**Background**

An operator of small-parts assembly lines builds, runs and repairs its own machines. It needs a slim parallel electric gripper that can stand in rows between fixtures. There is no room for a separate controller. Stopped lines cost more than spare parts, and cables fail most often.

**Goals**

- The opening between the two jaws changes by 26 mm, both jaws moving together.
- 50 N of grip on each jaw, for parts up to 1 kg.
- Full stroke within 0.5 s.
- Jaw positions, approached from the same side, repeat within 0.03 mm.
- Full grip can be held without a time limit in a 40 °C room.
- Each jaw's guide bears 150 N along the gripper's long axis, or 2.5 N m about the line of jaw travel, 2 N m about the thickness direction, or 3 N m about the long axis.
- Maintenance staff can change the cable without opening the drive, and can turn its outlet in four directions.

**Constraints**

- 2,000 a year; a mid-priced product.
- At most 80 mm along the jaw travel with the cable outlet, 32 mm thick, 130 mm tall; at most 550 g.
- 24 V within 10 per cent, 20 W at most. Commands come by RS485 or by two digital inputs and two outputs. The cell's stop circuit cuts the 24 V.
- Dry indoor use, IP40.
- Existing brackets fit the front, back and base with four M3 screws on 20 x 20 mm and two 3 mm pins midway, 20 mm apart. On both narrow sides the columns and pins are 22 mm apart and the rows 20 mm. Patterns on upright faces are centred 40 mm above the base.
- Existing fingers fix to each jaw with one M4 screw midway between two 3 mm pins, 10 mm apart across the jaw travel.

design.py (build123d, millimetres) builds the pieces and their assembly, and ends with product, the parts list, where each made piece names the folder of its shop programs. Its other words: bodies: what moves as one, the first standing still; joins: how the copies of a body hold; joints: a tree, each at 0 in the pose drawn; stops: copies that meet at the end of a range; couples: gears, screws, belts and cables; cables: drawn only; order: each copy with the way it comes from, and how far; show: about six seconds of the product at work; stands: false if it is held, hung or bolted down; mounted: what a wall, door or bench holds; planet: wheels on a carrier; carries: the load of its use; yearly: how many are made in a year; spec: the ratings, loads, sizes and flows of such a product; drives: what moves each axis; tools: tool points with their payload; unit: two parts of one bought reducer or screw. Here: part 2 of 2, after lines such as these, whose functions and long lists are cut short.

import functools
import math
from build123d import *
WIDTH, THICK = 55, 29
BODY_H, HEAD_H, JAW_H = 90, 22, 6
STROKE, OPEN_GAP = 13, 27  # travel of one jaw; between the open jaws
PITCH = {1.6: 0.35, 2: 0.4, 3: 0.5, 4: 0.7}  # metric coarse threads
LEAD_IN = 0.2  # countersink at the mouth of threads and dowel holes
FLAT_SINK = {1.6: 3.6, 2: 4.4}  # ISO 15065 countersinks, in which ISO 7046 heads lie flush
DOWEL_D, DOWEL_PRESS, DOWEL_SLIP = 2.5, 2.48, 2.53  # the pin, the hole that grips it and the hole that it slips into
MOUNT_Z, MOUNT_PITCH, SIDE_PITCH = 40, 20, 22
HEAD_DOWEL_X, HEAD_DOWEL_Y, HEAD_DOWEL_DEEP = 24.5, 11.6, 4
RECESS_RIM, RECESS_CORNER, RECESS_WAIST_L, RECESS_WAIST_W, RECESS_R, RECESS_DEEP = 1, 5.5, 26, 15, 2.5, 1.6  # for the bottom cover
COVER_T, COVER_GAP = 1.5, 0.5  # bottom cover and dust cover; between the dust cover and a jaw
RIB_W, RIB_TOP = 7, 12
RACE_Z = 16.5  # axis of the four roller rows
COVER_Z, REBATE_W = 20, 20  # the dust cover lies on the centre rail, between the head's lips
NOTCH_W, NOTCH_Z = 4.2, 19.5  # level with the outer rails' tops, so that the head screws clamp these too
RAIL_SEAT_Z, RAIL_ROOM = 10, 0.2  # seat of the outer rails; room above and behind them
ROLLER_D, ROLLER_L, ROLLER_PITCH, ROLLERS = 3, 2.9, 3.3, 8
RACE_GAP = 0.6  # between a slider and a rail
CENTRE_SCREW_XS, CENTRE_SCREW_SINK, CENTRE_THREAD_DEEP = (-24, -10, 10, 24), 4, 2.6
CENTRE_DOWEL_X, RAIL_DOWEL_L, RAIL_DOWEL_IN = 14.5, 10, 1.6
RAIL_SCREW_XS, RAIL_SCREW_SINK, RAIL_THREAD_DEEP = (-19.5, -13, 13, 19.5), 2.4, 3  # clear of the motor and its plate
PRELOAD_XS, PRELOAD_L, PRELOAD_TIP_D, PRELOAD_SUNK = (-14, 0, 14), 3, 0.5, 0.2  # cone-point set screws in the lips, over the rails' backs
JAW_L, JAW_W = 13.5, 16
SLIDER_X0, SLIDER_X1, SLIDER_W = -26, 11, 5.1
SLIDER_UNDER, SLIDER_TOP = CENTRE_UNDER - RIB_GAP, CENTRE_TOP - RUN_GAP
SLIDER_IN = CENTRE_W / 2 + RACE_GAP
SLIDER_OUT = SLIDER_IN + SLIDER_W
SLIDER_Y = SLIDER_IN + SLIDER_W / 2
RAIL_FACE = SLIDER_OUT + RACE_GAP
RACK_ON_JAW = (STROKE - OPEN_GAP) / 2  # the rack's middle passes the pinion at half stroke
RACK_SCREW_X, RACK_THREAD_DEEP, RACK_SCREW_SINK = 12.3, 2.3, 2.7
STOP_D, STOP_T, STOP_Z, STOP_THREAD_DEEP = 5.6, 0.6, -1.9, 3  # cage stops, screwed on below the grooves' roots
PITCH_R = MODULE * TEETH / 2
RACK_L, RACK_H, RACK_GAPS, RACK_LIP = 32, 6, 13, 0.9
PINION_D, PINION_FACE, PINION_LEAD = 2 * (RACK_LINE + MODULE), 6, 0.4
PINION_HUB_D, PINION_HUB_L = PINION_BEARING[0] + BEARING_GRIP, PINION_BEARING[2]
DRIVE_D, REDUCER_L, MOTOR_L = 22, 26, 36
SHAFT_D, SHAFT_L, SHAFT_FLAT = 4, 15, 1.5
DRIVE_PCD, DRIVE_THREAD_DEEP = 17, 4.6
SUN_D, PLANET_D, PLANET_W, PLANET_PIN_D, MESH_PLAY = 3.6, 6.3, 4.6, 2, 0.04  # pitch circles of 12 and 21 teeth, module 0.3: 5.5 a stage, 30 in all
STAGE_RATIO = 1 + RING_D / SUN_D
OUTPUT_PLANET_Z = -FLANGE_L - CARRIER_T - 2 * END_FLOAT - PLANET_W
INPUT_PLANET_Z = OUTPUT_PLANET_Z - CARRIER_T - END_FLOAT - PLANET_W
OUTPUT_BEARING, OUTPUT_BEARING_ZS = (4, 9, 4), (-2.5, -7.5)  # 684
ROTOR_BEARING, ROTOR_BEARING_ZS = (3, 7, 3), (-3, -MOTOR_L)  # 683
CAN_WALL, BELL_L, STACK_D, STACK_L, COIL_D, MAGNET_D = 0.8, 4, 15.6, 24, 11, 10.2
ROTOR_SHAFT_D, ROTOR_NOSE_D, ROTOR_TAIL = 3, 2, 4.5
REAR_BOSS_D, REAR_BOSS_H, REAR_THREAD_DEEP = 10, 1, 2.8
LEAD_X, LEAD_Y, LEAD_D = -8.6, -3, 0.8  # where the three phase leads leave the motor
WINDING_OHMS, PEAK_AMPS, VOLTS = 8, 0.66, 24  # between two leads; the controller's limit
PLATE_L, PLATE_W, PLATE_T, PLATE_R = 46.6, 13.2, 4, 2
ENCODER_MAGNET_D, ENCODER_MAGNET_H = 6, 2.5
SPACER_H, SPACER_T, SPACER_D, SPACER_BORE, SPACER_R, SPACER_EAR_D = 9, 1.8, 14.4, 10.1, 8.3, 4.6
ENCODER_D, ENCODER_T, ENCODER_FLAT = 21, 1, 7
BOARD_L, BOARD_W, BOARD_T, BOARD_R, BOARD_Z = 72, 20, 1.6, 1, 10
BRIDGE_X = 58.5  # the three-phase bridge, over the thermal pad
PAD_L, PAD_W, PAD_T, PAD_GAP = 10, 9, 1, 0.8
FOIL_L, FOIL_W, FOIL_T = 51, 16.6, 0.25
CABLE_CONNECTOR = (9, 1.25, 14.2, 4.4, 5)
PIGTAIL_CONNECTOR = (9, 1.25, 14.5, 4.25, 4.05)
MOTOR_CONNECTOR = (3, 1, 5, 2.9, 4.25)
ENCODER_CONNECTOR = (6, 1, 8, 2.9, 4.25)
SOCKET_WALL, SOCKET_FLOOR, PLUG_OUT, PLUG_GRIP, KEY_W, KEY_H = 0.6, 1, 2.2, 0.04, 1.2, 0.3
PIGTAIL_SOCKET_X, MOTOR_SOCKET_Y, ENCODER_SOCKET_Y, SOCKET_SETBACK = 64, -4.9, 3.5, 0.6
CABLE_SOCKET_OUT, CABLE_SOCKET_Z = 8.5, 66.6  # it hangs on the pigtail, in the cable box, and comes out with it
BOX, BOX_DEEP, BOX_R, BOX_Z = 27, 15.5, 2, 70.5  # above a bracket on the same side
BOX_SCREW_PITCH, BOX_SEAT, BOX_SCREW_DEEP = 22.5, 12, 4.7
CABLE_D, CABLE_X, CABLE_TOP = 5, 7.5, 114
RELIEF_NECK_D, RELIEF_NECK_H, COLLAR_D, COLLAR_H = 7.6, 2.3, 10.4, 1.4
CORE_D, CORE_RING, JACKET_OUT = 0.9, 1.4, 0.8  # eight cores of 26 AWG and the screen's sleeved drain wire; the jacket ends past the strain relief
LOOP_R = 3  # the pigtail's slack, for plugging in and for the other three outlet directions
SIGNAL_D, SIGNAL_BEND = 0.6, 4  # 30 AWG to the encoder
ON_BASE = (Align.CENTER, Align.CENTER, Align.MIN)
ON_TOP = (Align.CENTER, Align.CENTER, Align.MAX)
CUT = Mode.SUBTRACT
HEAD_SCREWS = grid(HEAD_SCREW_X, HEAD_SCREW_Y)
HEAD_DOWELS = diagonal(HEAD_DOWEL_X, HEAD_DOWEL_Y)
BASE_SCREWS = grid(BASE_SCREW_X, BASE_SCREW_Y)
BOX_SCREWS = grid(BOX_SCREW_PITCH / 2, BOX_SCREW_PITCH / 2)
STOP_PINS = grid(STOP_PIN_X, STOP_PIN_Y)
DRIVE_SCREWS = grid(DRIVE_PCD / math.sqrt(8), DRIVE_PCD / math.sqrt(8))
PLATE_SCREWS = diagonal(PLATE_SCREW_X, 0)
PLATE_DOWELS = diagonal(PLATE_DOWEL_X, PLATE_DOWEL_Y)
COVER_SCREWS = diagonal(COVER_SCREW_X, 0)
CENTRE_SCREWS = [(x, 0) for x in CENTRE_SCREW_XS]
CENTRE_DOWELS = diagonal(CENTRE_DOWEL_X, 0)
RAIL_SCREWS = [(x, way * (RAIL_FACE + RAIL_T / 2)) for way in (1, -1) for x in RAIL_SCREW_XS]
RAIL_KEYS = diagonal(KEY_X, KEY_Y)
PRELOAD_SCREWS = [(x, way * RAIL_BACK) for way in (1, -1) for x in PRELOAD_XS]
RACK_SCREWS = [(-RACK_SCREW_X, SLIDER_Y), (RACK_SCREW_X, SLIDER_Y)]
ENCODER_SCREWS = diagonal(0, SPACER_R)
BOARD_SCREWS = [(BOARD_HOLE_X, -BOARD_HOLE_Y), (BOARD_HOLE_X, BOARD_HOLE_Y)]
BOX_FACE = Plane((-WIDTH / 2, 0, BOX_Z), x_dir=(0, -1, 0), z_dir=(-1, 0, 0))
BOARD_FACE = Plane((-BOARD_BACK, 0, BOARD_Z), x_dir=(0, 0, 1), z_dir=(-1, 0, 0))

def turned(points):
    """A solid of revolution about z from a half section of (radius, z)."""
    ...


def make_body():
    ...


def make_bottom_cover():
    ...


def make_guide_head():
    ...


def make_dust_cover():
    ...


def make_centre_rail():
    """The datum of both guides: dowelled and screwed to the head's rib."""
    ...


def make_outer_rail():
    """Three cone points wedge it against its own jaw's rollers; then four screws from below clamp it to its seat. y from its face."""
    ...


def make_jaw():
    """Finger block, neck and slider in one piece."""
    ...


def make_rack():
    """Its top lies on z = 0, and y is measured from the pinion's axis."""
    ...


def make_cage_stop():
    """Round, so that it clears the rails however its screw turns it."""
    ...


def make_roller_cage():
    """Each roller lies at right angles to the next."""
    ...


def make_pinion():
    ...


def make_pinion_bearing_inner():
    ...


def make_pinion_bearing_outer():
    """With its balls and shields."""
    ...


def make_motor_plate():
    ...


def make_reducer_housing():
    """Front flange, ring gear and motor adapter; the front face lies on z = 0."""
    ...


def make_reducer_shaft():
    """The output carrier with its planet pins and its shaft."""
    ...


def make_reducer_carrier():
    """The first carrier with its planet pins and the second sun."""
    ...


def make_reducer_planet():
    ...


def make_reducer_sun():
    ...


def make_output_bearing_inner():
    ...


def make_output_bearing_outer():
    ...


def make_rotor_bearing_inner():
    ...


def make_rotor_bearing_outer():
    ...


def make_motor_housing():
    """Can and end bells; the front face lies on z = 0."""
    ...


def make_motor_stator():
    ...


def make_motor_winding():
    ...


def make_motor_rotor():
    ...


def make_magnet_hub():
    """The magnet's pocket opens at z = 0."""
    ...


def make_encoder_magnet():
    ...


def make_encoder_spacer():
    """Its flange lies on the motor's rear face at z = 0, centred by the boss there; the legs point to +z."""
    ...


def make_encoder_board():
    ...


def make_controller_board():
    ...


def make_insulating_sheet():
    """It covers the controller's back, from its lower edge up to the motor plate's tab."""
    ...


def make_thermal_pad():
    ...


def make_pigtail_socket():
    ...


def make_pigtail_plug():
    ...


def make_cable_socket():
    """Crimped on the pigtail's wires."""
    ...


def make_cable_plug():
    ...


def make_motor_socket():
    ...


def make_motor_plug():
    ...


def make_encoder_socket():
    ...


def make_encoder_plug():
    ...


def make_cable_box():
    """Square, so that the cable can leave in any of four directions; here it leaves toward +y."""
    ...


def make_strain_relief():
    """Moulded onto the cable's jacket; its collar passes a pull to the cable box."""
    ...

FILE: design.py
# ---- Fasteners: the bearing face lies on z = 0, the shank points to -z

def shank(d, length):
    tip = 0.12 * d
    return [(d / 2, tip - length), (d / 2 - tip, -length), (0, -length)]


@functools.cache
def cap_screw(d, length):
    """ISO 4762"""
    head, key = {1.6: (3, 1.5), 2: (3.8, 1.5), 3: (5.5, 2.5)}[d]
    with BuildPart() as screw:
        add(turned([(0, d), (head / 2 - 0.08 * d, d), (head / 2, 0.9 * d), (head / 2, 0), (d / 2, 0), *shank(d, length)]))
        with BuildSketch(Plane.XY.offset(d)):
            RegularPolygon(key / 2, 6, major_radius=False)
        extrude(amount=-0.55 * d, mode=CUT)
    return screw.part


def cross_recess(span, deep):
    with BuildPart() as recess:
        with BuildSketch():
            Rectangle(span, span / 4)
            Rectangle(span / 4, span)
        extrude(amount=-deep)
        Cone(span / 6, span / 2, deep, align=ON_TOP, mode=Mode.INTERSECT)
    return recess.part


@functools.cache
def pan_screw(d, length):
    """ISO 7045"""
    head, high = {1.6: (3.2, 1.3), 2: (4, 1.6)}[d]
    with BuildPart() as screw:
        add(turned([(0, high), (head / 2, high), (head / 2, 0), (d / 2, 0), *shank(d, length)]))
        fillet(screw.edges().group_by(Axis.Z)[-1], high / 2)
        with Locations((0, 0, high)):
            add(cross_recess(d, 0.6 * high), mode=CUT)
    return screw.part


@functools.cache
def flat_screw(d, length):
    """ISO 7046; the top of its head lies on z = 0."""
    head, sink = {1.6: 3, 2: 3.8}[d], FLAT_SINK[d]
    with BuildPart() as screw:
        add(turned([(0, 0), (head / 2, 0), (head / 2, (head - sink) / 2), (d / 2, (d - sink) / 2), *shank(d, length)]))
        add(cross_recess(d, d / 2), mode=CUT)
    return screw.part


def make_preload_screw():
    """ISO 4027 M2; its top lies on z = 0."""
    tip = PRELOAD_TIP_D / 2
    with BuildPart() as screw:
        add(turned([(0, 0), (1, 0), (1, 1 - tip - PRELOAD_L), (tip, -PRELOAD_L), (0, -PRELOAD_L)]))
        with BuildSketch():
            RegularPolygon(0.45, 6, major_radius=False)
        extrude(amount=-0.8, mode=CUT)
    return screw.part


@functools.cache
def dowel(length):
    """ISO 8734, from z = 0 up."""
    with BuildPart() as pin:
        Cylinder(DOWEL_D / 2, length, align=ON_BASE)
        chamfer(pin.edges().filter_by(GeomType.CIRCLE), LEAD_IN)
    return pin.part


# ---- Places in the product, with the jaws open
HEAD = Location((0, 0, BODY_H))
RACE = Location((0, 0, BODY_H + RACE_Z))
HALF_TURN = Rot(0, 0, 180)
FLIP = Rot(180, 0, 0)
JAWS = [RACE * Pos(OPEN_GAP / 2, 0, 0), HALF_TURN * RACE * Pos(OPEN_GAP / 2, 0, 0)]
RACKS = [jaw * Pos(RACK_ON_JAW, 0, -SLIDER_UNDER) for jaw in JAWS]
STOPS = [jaw * Pos(x, SLIDER_Y, STOP_Z) * Rot(0, turn, 0) for jaw in JAWS for x, turn in ((SLIDER_X0, -90), (SLIDER_X1, 90))]
CAGE_X = (SLIDER_X0 + SLIDER_X1) / 2 - STROKE / 4  # at half stroke each cage is in the middle of its slider
CAGES = [jaw * Pos(CAGE_X, y, 0) for jaw in JAWS for y in (SLIDER_IN - RACE_GAP / 2, SLIDER_OUT + RACE_GAP / 2)]
REDUCER_Z = BODY_H - PLATE_T
MOTOR_Z = REDUCER_Z - REDUCER_L
MOTOR_END = MOTOR_Z - MOTOR_L
ENCODER_Z = MOTOR_END - SPACER_H - ENCODER_T
MAGNET_Z = MOTOR_END - ROTOR_TAIL - ENCODER_MAGNET_H
MM_A_DEGREE = math.radians(PITCH_R)
OUTPUT = Pos(0, 0, REDUCER_Z) * Rot(0, 0, -STROKE / 2 / MM_A_DEGREE)
PLANET_SPOTS = [Rot(0, 0, 120 * k) * Pos((SUN_D + PLANET_D) / 2, 0, 0) for k in range(3)]
BOARD = BOARD_FACE.location
PIGTAIL_SOCKET = BOARD * Pos(PIGTAIL_SOCKET_X, 0, BOARD_T) * Rot(0, 0, 90)
CABLE_SOCKET = Pos(-WIDTH / 2 - CABLE_SOCKET_OUT, 0, CABLE_SOCKET_Z) * Rot(0, 0, 90)


def edge_socket(y, connector):
    """A socket that lies on the controller and opens at its lower edge."""
    return BOARD * Pos(SOCKET_SETBACK + connector[4], y, BOARD_T + connector[3] / 2) * Rot(0, -90, 0) * Rot(0, 0, -90)


MOTOR_SOCKET = edge_socket(MOTOR_SOCKET_Y, MOTOR_CONNECTOR)
ENCODER_SOCKETS = [Pos(0, 0, ENCODER_Z) * FLIP * Rot(0, 0, 90), edge_socket(ENCODER_SOCKET_Y, ENCODER_CONNECTOR)]
RELIEF_X, RELIEF_Z = -WIDTH / 2 - CABLE_X, BOX_Z + BOX / 2

if __name__ == "__main__":
    jaw, rack, cage, cage_stop, outer_rail, planet = make_jaw(), make_rack(), make_roller_cage(), make_cage_stop(), make_outer_rail(), make_reducer_planet()
    assembly = Compound(children=[
        Location() * make_body(),  # Body-1
        Pos(0, 0, RECESS_DEEP - COVER_T) * make_bottom_cover(),  # Bottom cover-1
        *[Pos(x, y, RECESS_DEEP - COVER_T) * FLIP * flat_screw(2, 5) for x, y in BASE_SCREWS],  # Cover screw
        HEAD * make_guide_head(),  # Guide head-1
        *[HEAD * Pos(x, y, NOTCH_Z) * cap_screw(2, 25) for x, y in HEAD_SCREWS],  # Head screw
        *[HEAD * Pos(x, y, -HEAD_DOWEL_DEEP) * dowel(8) for x, y in HEAD_DOWELS],  # Head dowel
        RACE * make_centre_rail(),  # Centre rail-1
        *[HEAD * Pos(x, y, CENTRE_SCREW_SINK) * FLIP * cap_screw(2, 10) for x, y in CENTRE_SCREWS],  # Rail screw
        *[HEAD * Pos(x, y, RIB_TOP + RAIL_DOWEL_IN - RAIL_DOWEL_L) * dowel(RAIL_DOWEL_L) for x, y in CENTRE_DOWELS],  # Rail dowel
        *[turn * RACE * Pos(0, RAIL_FACE, 0) * outer_rail for turn in (Location(), HALF_TURN)],  # Outer rail
        *[HEAD * Pos(x, y, RAIL_SCREW_SINK) * FLIP * cap_screw(2, 10) for x, y in RAIL_SCREWS],  # Rail screw
        *[HEAD * Pos(x, y, RAIL_SEAT_Z + RAIL_DOWEL_IN - RAIL_DOWEL_L) * dowel(RAIL_DOWEL_L) for x, y in RAIL_KEYS],  # Rail dowel
        *[HEAD * Pos(x, y, HEAD_H - PRELOAD_SUNK) * make_preload_screw() for x, y in PRELOAD_SCREWS],  # Preload screw
        HEAD * Pos(0, 0, COVER_Z) * make_dust_cover(),  # Dust cover-1
        *[HEAD * Pos(x, y, COVER_Z + COVER_T) * flat_screw(1.6, 3) for x, y in COVER_SCREWS],  # Dust cover screw
        *[HEAD * Pos(x, y, 0) * dowel(10) for x, y in STOP_PINS],  # Stop pin
        *[place * jaw for place in JAWS],  # Jaw
        *[place * rack for place in RACKS],  # Rack
        *[place * Pos(x, y, RACK_SCREW_SINK - RACK_H) * FLIP * cap_screw(1.6, 5) for place in RACKS for x, y in RACK_SCREWS],  # Rack screw
        *[place * cage for place in CAGES],  # Roller cage
        *[place * cage_stop for place in STOPS],  # Cage stop
        *[place * Pos(0, 0, STOP_T) * pan_screw(1.6, 3) for place in STOPS],  # Cage stop screw
        HEAD * make_motor_plate(),  # Motor plate-1
        *[HEAD * Pos(x, y, -PLATE_T) * FLIP * cap_screw(3, 10) for x, y in PLATE_SCREWS],  # Plate screw
        *[HEAD * Pos(x, y, -PLATE_T) * dowel(6) for x, y in PLATE_DOWELS],  # Plate dowel
        *[HEAD * Pos(x, y, 0) * flat_screw(2, 8) for x, y in DRIVE_SCREWS],  # Reducer screw
        OUTPUT * Pos(0, 0, SHAFT_L - PINION_FACE - PINION_HUB_L) * make_pinion(),  # Pinion-1
        HEAD * make_pinion_bearing_inner(),  # Pinion bearing inner-1
        HEAD * make_pinion_bearing_outer(),  # Pinion bearing outer-1
        Pos(0, 0, REDUCER_Z) * make_reducer_housing(),  # Reducer housing-1
        OUTPUT * make_reducer_shaft(),  # Reducer shaft-1
        *[Pos(0, 0, REDUCER_Z + z) * make_output_bearing_inner() for z in OUTPUT_BEARING_ZS],  # Output bearing inner
        *[Pos(0, 0, REDUCER_Z + z) * make_output_bearing_outer() for z in OUTPUT_BEARING_ZS],  # Output bearing outer
        *[OUTPUT * place * Pos(0, 0, OUTPUT_PLANET_Z) * planet for place in PLANET_SPOTS],  # Reducer planet
        Pos(0, 0, REDUCER_Z) * make_reducer_carrier(),  # Reducer carrier-1
        *[place * Pos(0, 0, REDUCER_Z + INPUT_PLANET_Z) * planet for place in PLANET_SPOTS],  # Reducer planet
        Pos(0, 0, REDUCER_Z + INPUT_PLANET_Z) * make_reducer_sun(),  # Reducer sun-1
        Pos(0, 0, MOTOR_Z) * make_motor_housing(),  # Motor housing-1
        Pos(0, 0, MOTOR_Z - (MOTOR_L + STACK_L) / 2) * make_motor_stator(),  # Motor stator-1
        Pos(0, 0, MOTOR_Z - (MOTOR_L + STACK_L) / 2 - 1) * make_motor_winding(),  # Motor winding-1
        Pos(0, 0, MOTOR_Z) * make_motor_rotor(),  # Motor rotor-1
        *[Pos(0, 0, MOTOR_Z + z) * make_rotor_bearing_inner() for z in ROTOR_BEARING_ZS],  # Rotor bearing inner
        *[Pos(0, 0, MOTOR_Z + z) * make_rotor_bearing_outer() for z in ROTOR_BEARING_ZS],  # Rotor bearing outer
        Pos(0, 0, MAGNET_Z) * make_magnet_hub(),  # Magnet hub-1
        Pos(0, 0, MAGNET_Z) * make_encoder_magnet(),  # Encoder magnet-1
        Pos(0, 0, MOTOR_END) * FLIP * make_encoder_spacer(),  # Encoder spacer-1
        Pos(0, 0, ENCODER_Z) * make_encoder_board(),  # Encoder board-1
        *[Pos(x, y, ENCODER_Z) * FLIP * cap_screw(1.6, 12) for x, y in ENCODER_SCREWS],  # Encoder screw
        BOARD * make_controller_board(),  # Controller board-1
        BOARD * Pos(FOIL_L / 2, 0, -FOIL_T) * make_insulating_sheet(),  # Insulating sheet-1
        BOARD * Pos(BRIDGE_X, 0, -PAD_T) * make_thermal_pad(),  # Thermal pad-1
        *[BOARD * Pos(x, y, BOARD_T) * pan_screw(2, 5) for x, y in BOARD_SCREWS],  # Board screw
        PIGTAIL_SOCKET * make_pigtail_socket(),  # Pigtail socket-1
        PIGTAIL_SOCKET * make_pigtail_plug(),  # Pigtail plug-1
        CABLE_SOCKET * make_cable_socket(),  # Cable socket-1
        CABLE_SOCKET * make_cable_plug(),  # Cable plug-1
        MOTOR_SOCKET * make_motor_socket(),  # Motor socket-1
        MOTOR_SOCKET * make_motor_plug(),  # Motor plug-1
        *[place * make_encoder_socket() for place in ENCODER_SOCKETS],  # Encoder socket
        *[place * make_encoder_plug() for place in ENCODER_SOCKETS],  # Encoder plug
        BOX_FACE.location * make_cable_box(),  # Cable box-1
        *[BOX_FACE.location * Pos(x, y, BOX_SEAT) * cap_screw(2, 16) for x, y in BOX_SCREWS],  # Box screw
        Pos(RELIEF_X, 0, RELIEF_Z) * make_strain_relief(),  # Strain relief-1
    ])


# ---- Leads

def contacts(place, connector):
    """Where the wires leave a plug, in order of y."""
    ways, pitch, _, _, deep = connector
    return sorted((tuple((place * Pos((k - (ways - 1) / 2) * pitch, 0, deep + PLUG_OUT - LEAD_IN)).position) for k in range(ways)), key=lambda p: p[1])


def lead(d, finish, *stations):
    return {"d": d, "finish": finish, "through": [["frame", list(at), list(way)] for at, way in stations]}


def motor_lead(finish, y, end):
    """Down past the encoder board, under the controller's edge and up into its plug."""
    bend = (LEAD_X - end[0]) / 2
    return lead(LEAD_D, finish, ((LEAD_X, y, MOTOR_END + BELL_L), DOWN), ((LEAD_X, y, ENCODER_Z), DOWN), ((LEAD_X, (y + end[1]) / 2, end[2]), DOWN),
                ((LEAD_X - bend, end[1], end[2] - bend), LEFTWARD), (end, UP))


def encoder_lead(finish, start, end):
    return lead(SIGNAL_D, finish, (start, DOWN), ((start[0] - SIGNAL_BEND, start[1], start[2] - SIGNAL_BEND), LEFTWARD),
                ((end[0] + SIGNAL_BEND, end[1], start[2] - SIGNAL_BEND), LEFTWARD), (end, UP))


def cable_core(finish, k, end):
    """From the end of the jacket, fanned out into the cable's plug."""
    turn = (-1) ** k * math.pi * (k + 0.5) / CABLE_CONNECTOR[0]
    return lead(CORE_D, finish, ((RELIEF_X + CORE_RING * math.sin(turn), -CORE_RING * math.cos(turn), JACKET_END), DOWN), (end, DOWN))


def pigtail_wire(finish, end):
    """From the cable's socket round a loop in the cable box, and through the body's window into the controller's plug."""
    x, y, z = -WIDTH / 2 - CABLE_SOCKET_OUT, end[1], CABLE_SOCKET_Z
    return lead(CORE_D, finish, ((x, y, z + LEAD_IN), DOWN), ((x + LOOP_R, y, z - LOOP_R), RIGHTWARD), ((x + 2 * LOOP_R, y, z), UP),
                ((x + 2 * LOOP_R, y, end[2] - LOOP_R), UP), ((x + 3 * LOOP_R, y, end[2]), RIGHTWARD), (end, RIGHTWARD))


UP, DOWN, LEFTWARD, RIGHTWARD = (0, 0, 1), (0, 0, -1), (-1, 0, 0), (1, 0, 0)
JACKET_END = RELIEF_Z - RELIEF_NECK_H - COLLAR_H - JACKET_OUT
COLOURS = [f"{name} plastic" for name in ("red", "black", "green", "blue", "white", "brown", "yellow", "orange", "grey")]


def copies(name, *numbers):
    return [f"{name}-{n}" for n in numbers]


def thread(d, start, end, male=False):
    return {"male": male, "d": d, "pitch": PITCH[d], "from": list(start), "to": list(end)}


GEAR_MOTOR = f"brushless servo motor 22 mm, {VOLTS} V, {WINDING_OHMS} ohms, 23 mN m at 0.7 A, class F, with two-stage planetary reducer 30:1"


def drive_part(material, finish, grams, **more):
    return {"bought": GEAR_MOTOR, "material": material, "finish": finish, "grams": grams, **more}


def flat_screw_entry(d, length):
    return {"bought": f"countersunk screw ISO 7046 M{d} x {length}, A2", "material": "stainless steel 304", "finish": "steel", "grams": round(0.008 * d * d * length, 2),
            "threads": [thread(d, (0, 0, (d - FLAT_SINK[d]) / 2), (0, 0, -length), male=True)]}


def dowel_entry(length):
    return {"bought": f"hardened dowel pin {DOWEL_D} m6 x {length}, steel, ISO 8734", "material": "hardened steel, 60 HRC", "finish": "ground steel", "grams": round(0.04 * length, 2)}


def connector_entry(name, grams):
    return {"bought": name, "material": "nylon with tinned contacts", "finish": "ivory plastic", "grams": grams}


def jaw_group(n):
    """A jaw with its rack and cage stops; its two cages are laid into the greased grooves, between the stops."""
    way = 1 if n == 1 else -1
    return {"group": f"jaw {n}", "steps": [
        {"put": [f"Jaw-{n}"]},
        {"put": [f"Rack-{n}"], "from": DOWN, "travel": 10},
        {"put": copies("Rack screw", 2 * n - 1, 2 * n), "from": DOWN, "travel": 12},
        *[{"put": [f"{name}-{k}"], "from": [side, 0, 0], "travel": 8} for k, side in ((2 * n - 1, -way), (2 * n, way)) for name in ("Cage stop", "Cage stop screw")],
        {"put": [f"Roller cage-{2 * n - 1}"], "from": [0, -way, 0], "travel": 15},
        {"put": [f"Roller cage-{2 * n}"], "from": [0, way, 0], "travel": 8}]}


def guide_steps(n):
    """The jaw slides in while its outer rail stands 0.2 back; the set screws then preload it."""
    way = [1 if n == 1 else -1, 0, 0]
    return [{"put": [f"Outer rail-{n}"], "from": way, "travel": 60},
            {"put": [f"Rail dowel-{n + 2}"], "from": DOWN, "travel": 15},
            {"put": [f"@jaw {n}"], "from": way, "travel": 45},
            {"put": copies("Preload screw", *range(3 * n - 2, 3 * n + 1)), "from": UP, "travel": 6},
            {"put": copies("Rail screw", *range(4 * n + 1, 4 * n + 5)), "from": DOWN, "travel": 15}]


def on_jaw(n):
    return [f"Jaw-{n}", f"Rack-{n}", *(c for name in ("Rack screw", "Cage stop", "Cage stop screw") for c in copies(name, 2 * n - 1, 2 * n))]


OUTPUT_PARTS = ["Reducer shaft-1", *copies("Output bearing inner", 1, 2), *copies("Reducer planet", 1, 2, 3)]
CARRIER_PARTS = ["Reducer carrier-1", *copies("Reducer planet", 4, 5, 6)]
ROTOR_PARTS = ["Motor rotor-1", "Reducer sun-1", *copies("Rotor bearing inner", 1, 2)]
STATOR_PARTS = ["Reducer housing-1", "Motor housing-1", "Motor stator-1", "Motor winding-1", *copies("Output bearing outer", 1, 2), *copies("Rotor bearing outer", 1, 2)]
JAW_TOP = BODY_H + HEAD_H + JAW_H
FINGER_X, FINGER_L = (OPEN_GAP + JAW_L) / 2, 40

product = {
    "name": "Slim parallel electric gripper, 26 mm stroke",
    "yearly": 2000,
    "pieces": {
        "Body": {"folder": "body", "material": "aluminium 6061-T6", "finish": "#4a4b4d anodised aluminium"},
        "Bottom cover": {"folder": "bottom_cover", "material": "aluminium 5052-H32", "finish": "#4a4b4d anodised aluminium"},
        "Guide head": {"folder": "guide_head", "material": "aluminium 6061-T6", "finish": "#dcdcde anodised aluminium"},
        "Dust cover": {"folder": "dust_cover", "material": "stainless steel 304", "finish": "stainless steel"},
        "Centre rail": {"folder": "centre_rail", "material": "bearing steel 100Cr6", "finish": "ground steel"},
        "Outer rail": {"folder": "outer_rail", "material": "bearing steel 100Cr6", "finish": "ground steel"},
        "Jaw": {"folder": "jaw", "material": "bearing steel 100Cr6", "finish": "#d8d8da nickel"},  # raceways 60 HRC, like the rails'
        "Rack": {"folder": "rack", "material": "case-hardening steel 16MnCr5", "finish": "blackened steel"},
        "Pinion": {"folder": "pinion", "material": "case-hardening steel 16MnCr5", "finish": "blackened steel"},
        "Cage stop": {"folder": "cage_stop", "material": "stainless steel 304", "finish": "stainless steel"},
        "Motor plate": {"folder": "motor_plate", "material": "aluminium 6061-T6", "finish": "aluminium"},
        "Magnet hub": {"folder": "magnet_hub", "material": "brass C360", "finish": "brass"},
        "Encoder spacer": {"folder": "encoder_spacer", "material": "PA6-GF30", "finish": "black plastic"},
        "Encoder board": {"folder": "encoder_board", "material": "FR4", "finish": "green"},
        "Controller board": {"folder": "controller_board", "material": "FR4", "finish": "green"},
        "Insulating sheet": {"folder": "insulating_sheet", "material": "PET", "finish": "white plastic"},
        "Thermal pad": {"folder": "thermal_pad", "material": "silicone", "finish": "light blue rubber"},
        "Cable box": {"folder": "cable_box", "material": "PA6-GF30", "finish": "#4a4b4d plastic"},
        "Strain relief": {"folder": "strain_relief", "material": "TPU", "finish": "#3c3c3e rubber"},
        # The worst of the rated loads, 2.5 N m about x, puts 206 N (1,500 MPa) on a roller; size 3 allows 216 N, a third of its static rating.
        "Roller cage": {"bought": f"crossed roller cage Schneeberger KBN 3 x {ROLLERS}, rollers {ROLLER_D} mm at {ROLLER_PITCH} mm pitch", "material": "hardened bearing steel in acetal",
                        "finish": "steel", "grams": 1.5},
        # With the whole peak force on one rack it takes 230 N of its 440 N static rating, and the reducer's front bearing 110 N of 225 N.
        "Pinion bearing inner": {"bought": "BEARING 686"},
        "Pinion bearing outer": {"bought": "BEARING 686"},
        "Reducer housing": drive_part("steel", "steel", 40, threads=[thread(2, (x, y, 0), (x, y, -DRIVE_THREAD_DEEP)) for x, y in DRIVE_SCREWS]),
        "Reducer shaft": drive_part("hardened steel", "ground steel", 5.7),
        "Reducer carrier": drive_part("hardened steel", "steel", 3.7),
        "Reducer planet": drive_part("hardened steel", "blackened steel", 1),
        "Reducer sun": drive_part("hardened steel", "blackened steel", 0.25),
        "Output bearing inner": drive_part("bearing steel", "ground steel", 0.3),
        "Output bearing outer": drive_part("bearing steel", "ground steel", 0.7),
        "Motor housing": drive_part("steel and aluminium", "blackened steel", 21, threads=[thread(1.6, (x, y, -MOTOR_L), (x, y, REAR_THREAD_DEEP - MOTOR_L)) for x, y in ENCODER_SCREWS]),
        "Motor stator": drive_part("laminated silicon steel", "steel", 24),
        "Motor winding": drive_part("copper, potted", "copper", 14),
        "Motor rotor": drive_part("steel with a neodymium magnet", "nickel", 16),
        "Rotor bearing inner": drive_part("bearing steel", "ground steel", 0.15),
        "Rotor bearing outer": drive_part("bearing steel", "ground steel", 0.3),
        "Encoder magnet": {"bought": "MAGNET 6x2.5"},  # magnetised across its diameter
        "Cable socket": connector_entry("Molex PicoBlade wire-to-wire socket, 9 ways, 1 A 125 V", 0.3),
        "Cable plug": connector_entry("Molex PicoBlade keyed plug, 9 ways, 1 A 125 V", 0.2),
        "Pigtail socket": connector_entry("JST GH board socket, 9 ways, 1 A 50 V", 0.3),
        "Pigtail plug": connector_entry("JST GH keyed plug, 9 ways, 1 A 50 V", 0.2),
        "Motor socket": connector_entry("JST SH board socket, 3 ways, 1 A 50 V", 0.1),
        "Motor plug": connector_entry("JST SH keyed plug, 3 ways, 1 A 50 V", 0.05),
        "Encoder socket": connector_entry("JST SH board socket, 6 ways, 1 A 50 V", 0.15),
        "Encoder plug": connector_entry("JST SH keyed plug, 6 ways, 1 A 50 V", 0.1),
        "Head screw": {"bought": "ISO4762 M2x25", "finish": "stainless steel"},
        "Box screw": {"bought": "ISO4762 M2x16", "finish": "stainless steel"},
        "Rail screw": {"bought": "ISO4762 M2x10"},
        "Rack screw": {"bought": "ISO4762 M1.6x5"},
        "Plate screw": {"bought": "ISO4762 M3x10"},
        "Encoder screw": {"bought": "ISO4762 M1.6x12"},
        "Board screw": {"bought": "ISO7045 M2x5"},
        "Cage stop screw": {"bought": "ISO7045 M1.6x3"},
        "Preload screw": {"bought": f"cone-point set screw ISO 4027 M2 x {PRELOAD_L}, 45H", "material": "hardened steel", "finish": "blackened steel", "grams": 0.05,
                          "threads": [thread(2, (0, 0, 0), (0, 0, 1 - PRELOAD_TIP_D / 2 - PRELOAD_L), male=True)]},
        "Cover screw": flat_screw_entry(2, 5),
        "Dust cover screw": flat_screw_entry(1.6, 3),
        "Reducer screw": flat_screw_entry(2, 8),
        "Rail dowel": dowel_entry(RAIL_DOWEL_L),
        "Head dowel": dowel_entry(8),
        "Plate dowel": dowel_entry(6),
        "Stop pin": dowel_entry(10),
    },
    "bodies": {
        "frame": ["Body-1"],
        "right jaw": on_jaw(1),
        "left jaw": on_jaw(2),
        **{f"cage {n}": [f"Roller cage-{n}"] for n in (1, 2, 3, 4)},
        "pinion": ["Pinion-1", "Pinion bearing inner-1", *OUTPUT_PARTS],  # the planets also spin on their pins
        "carrier": CARRIER_PARTS,
        "rotor": [*ROTOR_PARTS, "Magnet hub-1", "Encoder magnet-1"],
    },

    "joins": [  # every screw also has a drop of medium threadlocker
        *[[pin, "Body-1", "press"] for pin in copies("Head dowel", 1, 2)],
        *[[pin, "Motor plate-1", "press"] for pin in copies("Plate dowel", 1, 2)],
        *[[pin, "Guide head-1", "press"] for pin in copies("Stop pin", 1, 2, 3, 4) + copies("Rail dowel", 1, 2, 3, 4)],
        ["Pinion bearing inner-1", "Pinion-1", "press"],
        ["Pinion-1", "Reducer shaft-1", "glue"],  # it cures with the bearing in its seat, so that the three bearings don't fight
        ["Magnet hub-1", "Motor rotor-1", "glue"],
        ["Encoder magnet-1", "Magnet hub-1", "glue"],
        *[[part, "Controller board-1", "glue"] for part in ("Insulating sheet-1", "Thermal pad-1")],  # both are self-adhesive
        *[[part, "Controller board-1", "solder"] for part in ("Pigtail socket-1", "Motor socket-1", "Encoder socket-2")],
        ["Encoder socket-1", "Encoder board-1", "solder"],
        *[[f"{name} plug-{n}", f"{name} socket-{n}", "press"] for name, n in (("Cable", 1), ("Pigtail", 1), ("Motor", 1), ("Encoder", 1), ("Encoder", 2))],  # the GH plug also latches
    ],
    "joints": [
        {"name": "grip", "type": "slide", "on": "frame", "moves": "right jaw", "at": [0, SLIDER_Y, BODY_H + RACE_Z], "axis": [-1, 0, 0], "range": [0, STROKE]},
        {"name": "left jaw", "type": "slide", "on": "frame", "moves": "left jaw", "at": [0, -SLIDER_Y, BODY_H + RACE_Z], "axis": [1, 0, 0], "range": [0, STROKE]},
        *[{"name": f"cage {n}", "type": "slide", "on": "frame", "moves": f"cage {n}", "at": list(place.position), "axis": [-1 if n < 3 else 1, 0, 0], "range": [0, STROKE / 2]}
          for n, place in enumerate(CAGES, 1)],
        {"name": "pinion", "type": "hinge", "on": "frame", "moves": "pinion", "at": [0, 0, REDUCER_Z], "axis": [0, 0, 1]},
        {"name": "carrier", "type": "hinge", "on": "frame", "moves": "carrier", "at": [0, 0, REDUCER_Z + OUTPUT_PLANET_Z], "axis": [0, 0, 1]},
        {"name": "rotor", "type": "hinge", "on": "frame", "moves": "rotor", "at": [0, 0, MOTOR_Z], "axis": [0, 0, 1]},
    ],
    "couples": [
        {"follows": "pinion", "drive": "grip", "ratio": 1 / MM_A_DEGREE, "between": ["Pinion-1", "Rack-1"]},
        {"follows": "left jaw", "drive": "pinion", "ratio": MM_A_DEGREE, "between": ["Rack-2", "Pinion-1"]},
        {"follows": "carrier", "drive": "pinion", "ratio": STAGE_RATIO, "between": ["Reducer carrier-1", "Reducer planet-1"], "unit": True},
        {"follows": "rotor", "drive": "carrier", "ratio": STAGE_RATIO, "between": ["Reducer sun-1", "Reducer planet-4"], "unit": True},
        *[{"follows": f"cage {n}", "drive": joint, "ratio": 0.5, "between": [f"Roller cage-{n}", jaw], "friction": True, "planet": True}
          for n, joint, jaw in ((1, "grip", "Jaw-1"), (2, "grip", "Jaw-1"), (3, "left jaw", "Jaw-2"), (4, "left jaw", "Jaw-2"))],
    ],
    "stops": [
        {"joint": "grip", "at": 0, "between": ["Rack-1", "Stop pin-1"]},
        {"joint": "grip", "at": STROKE, "between": ["Rack-1", "Stop pin-2"]},
        {"joint": "left jaw", "at": 0, "between": ["Rack-2", "Stop pin-3"]},
        {"joint": "left jaw", "at": STROKE, "between": ["Rack-2", "Stop pin-4"]},
    ],
    # At 0.66 A, 21.7 mN m x 30 x 0.7 / 4 mm = 114 N, which is 57 N on each jaw before friction; 2,500 rpm gives 35 mm/s.
    "drives": [{"joint": "grip", "by": ["Motor stator-1", "Motor rotor-1"], "rated": 114, "peak": 114, "speed": 35, "brake": False}],
    "tools": [{"on": "Jaw-1", "at": [OPEN_GAP / 2, 0, JAW_TOP], "payload_kg": 1}],
    # Rails
    #   24 V +-10 %, 0.2 A rated, 0.5 A peak: from the cell's supply by cores 1 and 2 of the cable and the pigtail to J1, through fuse F1 (1 A)
    #     and reverse diode D1 to the bridge U3 and the converter U1. D2 clamps surges and braking at 45 V; the chips behind it bear 60 V and
    #     the capacitors 50 V or more. Cores take 2 A, contacts 1 A.
    #   3.3 V, 0.1 A: from U1 (0.3 A) to the controller U2, the current amplifier U4, the transceiver U5 and, by J3, the encoder.
    # Loads and signals
    #   Motor, limited to 0.66 A: bridge U3 (2.5 A), J2, three leads of 28 AWG. Shunts R1 and R2 give the current, and so the force;
    #     U3's comparator, on shunt R4, ends each pulse at 1 A. Holding full grip takes 3.5 W, or 0.15 A from the supply, and warms the winding by about 54 K
    #     and the body by 18 K. The rated force at full speed needs 14 V.
    #   Encoder, 15 mA: SPI of U2, J3, six leads to J1 of the encoder board.
    #   RS485: cores 3 and 4, clamps D3 and D4, and U5, whose bus pins bear 70 V. The cable's screen reaches the housing by way 9 and a board screw.
    #   Inputs and outputs are both NPN, on the supply's 0 V. Two inputs, 2.4 mA: cores 5 and 6. Two outputs, 0.3 A: cores 7 and 8, and the
    #     switches U6 and U7, which limit their own current and heat, and clamp a coil.
    #   This grade has no brake, fan or stop button: the cell's stop circuit cuts the 24 V, and with it the bridge and the grip.
    "cables": [
        lead(CABLE_D, "#3c3c3e rubber", ((RELIEF_X, 0, CABLE_TOP), DOWN), ((RELIEF_X, 0, JACKET_END), DOWN)),  # it runs on to the cell
        *[cable_core(COLOURS[k], k, end) for k, end in enumerate(contacts(CABLE_SOCKET, CABLE_CONNECTOR))],
        *[pigtail_wire(*wire) for wire in zip(COLOURS, contacts(PIGTAIL_SOCKET, PIGTAIL_CONNECTOR))],
        *[motor_lead(COLOURS[k], LEAD_Y + (k - 1) * MOTOR_CONNECTOR[1], end) for k, end in enumerate(contacts(MOTOR_SOCKET, MOTOR_CONNECTOR))],
        *[encoder_lead(*wire) for wire in zip(COLOURS, *(contacts(place, ENCODER_CONNECTOR) for place in ENCODER_SOCKETS))],
    ],
    "order": [
        jaw_group(1),
        jaw_group(2),
        {"group": "encoder", "steps": [
            {"put": ["Encoder board-1"]},
            {"put": ["Encoder socket-1"], "from": DOWN, "travel": 8}]},
        {"group": "magnet", "steps": [
            {"put": ["Magnet hub-1"]},
            {"put": ["Encoder magnet-1"], "from": DOWN, "travel": 8}]},
        {"group": "gear motor", "steps": [
            {"put": STATOR_PARTS + OUTPUT_PARTS + CARRIER_PARTS + ROTOR_PARTS},
            {"put": ["@magnet"], "from": DOWN, "travel": 10},
            {"put": ["Encoder spacer-1"], "from": DOWN, "travel": 15},
            {"put": ["@encoder"], "from": DOWN, "travel": 10},
            {"put": copies("Encoder screw", 1, 2), "from": DOWN, "travel": 20},
            {"put": ["Encoder plug-1"], "from": DOWN, "travel": 8}]},
        {"group": "pinion", "steps": [
            {"put": ["Pinion-1"]},
            {"put": ["Pinion bearing inner-1", "Pinion bearing outer-1"], "from": DOWN, "travel": 8}]},
        {"group": "drive", "steps": [
            {"put": ["Motor plate-1"]},
            {"put": copies("Plate dowel", 1, 2), "from": UP, "travel": 8},
            {"put": ["@gear motor"], "from": DOWN, "travel": 45},
            {"put": copies("Reducer screw", 1, 2, 3, 4), "from": UP, "travel": 20},
            {"put": ["@pinion"], "from": UP, "travel": 14}]},
        {"group": "controller", "steps": [
            {"put": ["Controller board-1"]},
            {"put": ["Pigtail socket-1", "Motor socket-1", "Encoder socket-2"], "from": [-1, 0, 0], "travel": 8},
            {"put": ["Insulating sheet-1"], "from": [1, 0, 0], "travel": 5},
            {"put": ["Thermal pad-1"], "from": [1, 0, 0], "travel": 5}]},
        {"group": "head", "steps": [
            {"put": ["Guide head-1"]},
            {"put": copies("Rail dowel", 1, 2), "from": DOWN, "travel": 15},
            {"put": ["Centre rail-1"], "from": UP, "travel": 15},
            {"put": copies("Rail screw", 1, 2, 3, 4), "from": DOWN, "travel": 18},
            {"put": ["Dust cover-1"], "from": UP, "travel": 8},
            {"put": copies("Dust cover screw", 1, 2), "from": UP, "travel": 10},
            *guide_steps(1),
            *guide_steps(2),
            {"put": copies("Stop pin", 1, 2, 3, 4), "from": DOWN, "travel": 12},
            {"put": ["@drive"], "from": DOWN, "travel": 20},
            {"put": copies("Plate screw", 1, 2), "from": DOWN, "travel": 15},
            {"put": ["@controller"], "from": [-1, 0, 0], "travel": 20},
            {"put": copies("Board screw", 1, 2), "from": [-1, 0, 0], "travel": 15},
            {"put": ["Motor plug-1", "Encoder plug-2"], "from": DOWN, "travel": 6}]},
        {"group": "joint", "steps": [
            {"put": ["Cable socket-1"]},
            {"put": ["Cable plug-1"], "from": UP, "travel": 6}]},
        {"group": "outlet", "steps": [
            {"put": ["Cable box-1"]},
            {"put": ["Strain relief-1"], "from": [1, 0, 0], "travel": 18}]},  # it is moulded onto the cable and comes with it
        {"put": ["Body-1"]},
        {"put": copies("Head dowel", 1, 2), "from": UP, "travel": 10},
        {"put": ["@head"], "from": UP, "travel": 90},
        {"put": copies("Head screw", 1, 2, 3, 4), "from": UP, "travel": 35},
        {"put": ["Bottom cover-1"], "from": DOWN, "travel": 8},
        {"put": copies("Cover screw", 1, 2, 3, 4), "from": DOWN, "travel": 10},
        {"put": ["Pigtail plug-1"], "from": [-1, 0, 0], "travel": 15},
        {"put": ["@joint"], "from": [-1, 0, 0], "travel": 15},
        {"put": ["@outlet"], "from": [-1, 0, 0], "travel": 15},
        {"put": copies("Box screw", 1, 2, 3, 4), "from": [-1, 0, 0], "travel": 22},
    ],
    "show": [
        {"move": {"grip": STROKE}, "seconds": 1.5},
        {"move": {"grip": 0}, "seconds": 1},
        {"move": {"grip": 7.5}, "seconds": 1},
        {"move": {"grip": 8.5}, "seconds": 1.5},
        {"move": {"grip": 0}, "seconds": 1},
    ],
    "carries": [{"on": ["Jaw-1", "Jaw-2"], "newtons": 150}],
    "stands": False,
    "mounted": ["Body-1"],
    "spec": {
        "size": [WIDTH + BOX_DEEP, THICK, JAW_TOP], "grams": 500, "volts": VOLTS, "watts": 20, "ip": 40,
        "mates": [["Body-1", "M3"], ["Body-1", f"holes {MOUNT_PITCH}"], ["Jaw-1", "M4"], ["Jaw-2", "M4"]],
        "work": [{"drive": "grip", "by": "motor", "out": "left jaw", "travel": STROKE, "newtons": 50, "rated": 114}],
        # The guides' ratings: 150 N along z, and 2.5, 2 and 3 N m about x, y and z, each from a finger 40 mm long.
        "loads": [{"on": "Jaw-1", "newtons": 150, "way": DOWN, "at": [FINGER_X, 0, JAW_TOP]},
                  {"on": "Jaw-1", "newtons": 2500 / FINGER_L, "way": [0, 1, 0], "at": [FINGER_X, 0, BODY_H + RACE_Z + FINGER_L]},
                  {"on": "Jaw-1", "newtons": 2000 / FINGER_L, "way": [1, 0, 0], "at": [FINGER_X, 0, BODY_H + RACE_Z + FINGER_L]},
                  {"on": "Jaw-1", "newtons": 3000 / FINGER_L, "way": [1, 0, 0], "at": [FINGER_X, SLIDER_Y - FINGER_L, JAW_TOP]}],
    },
}
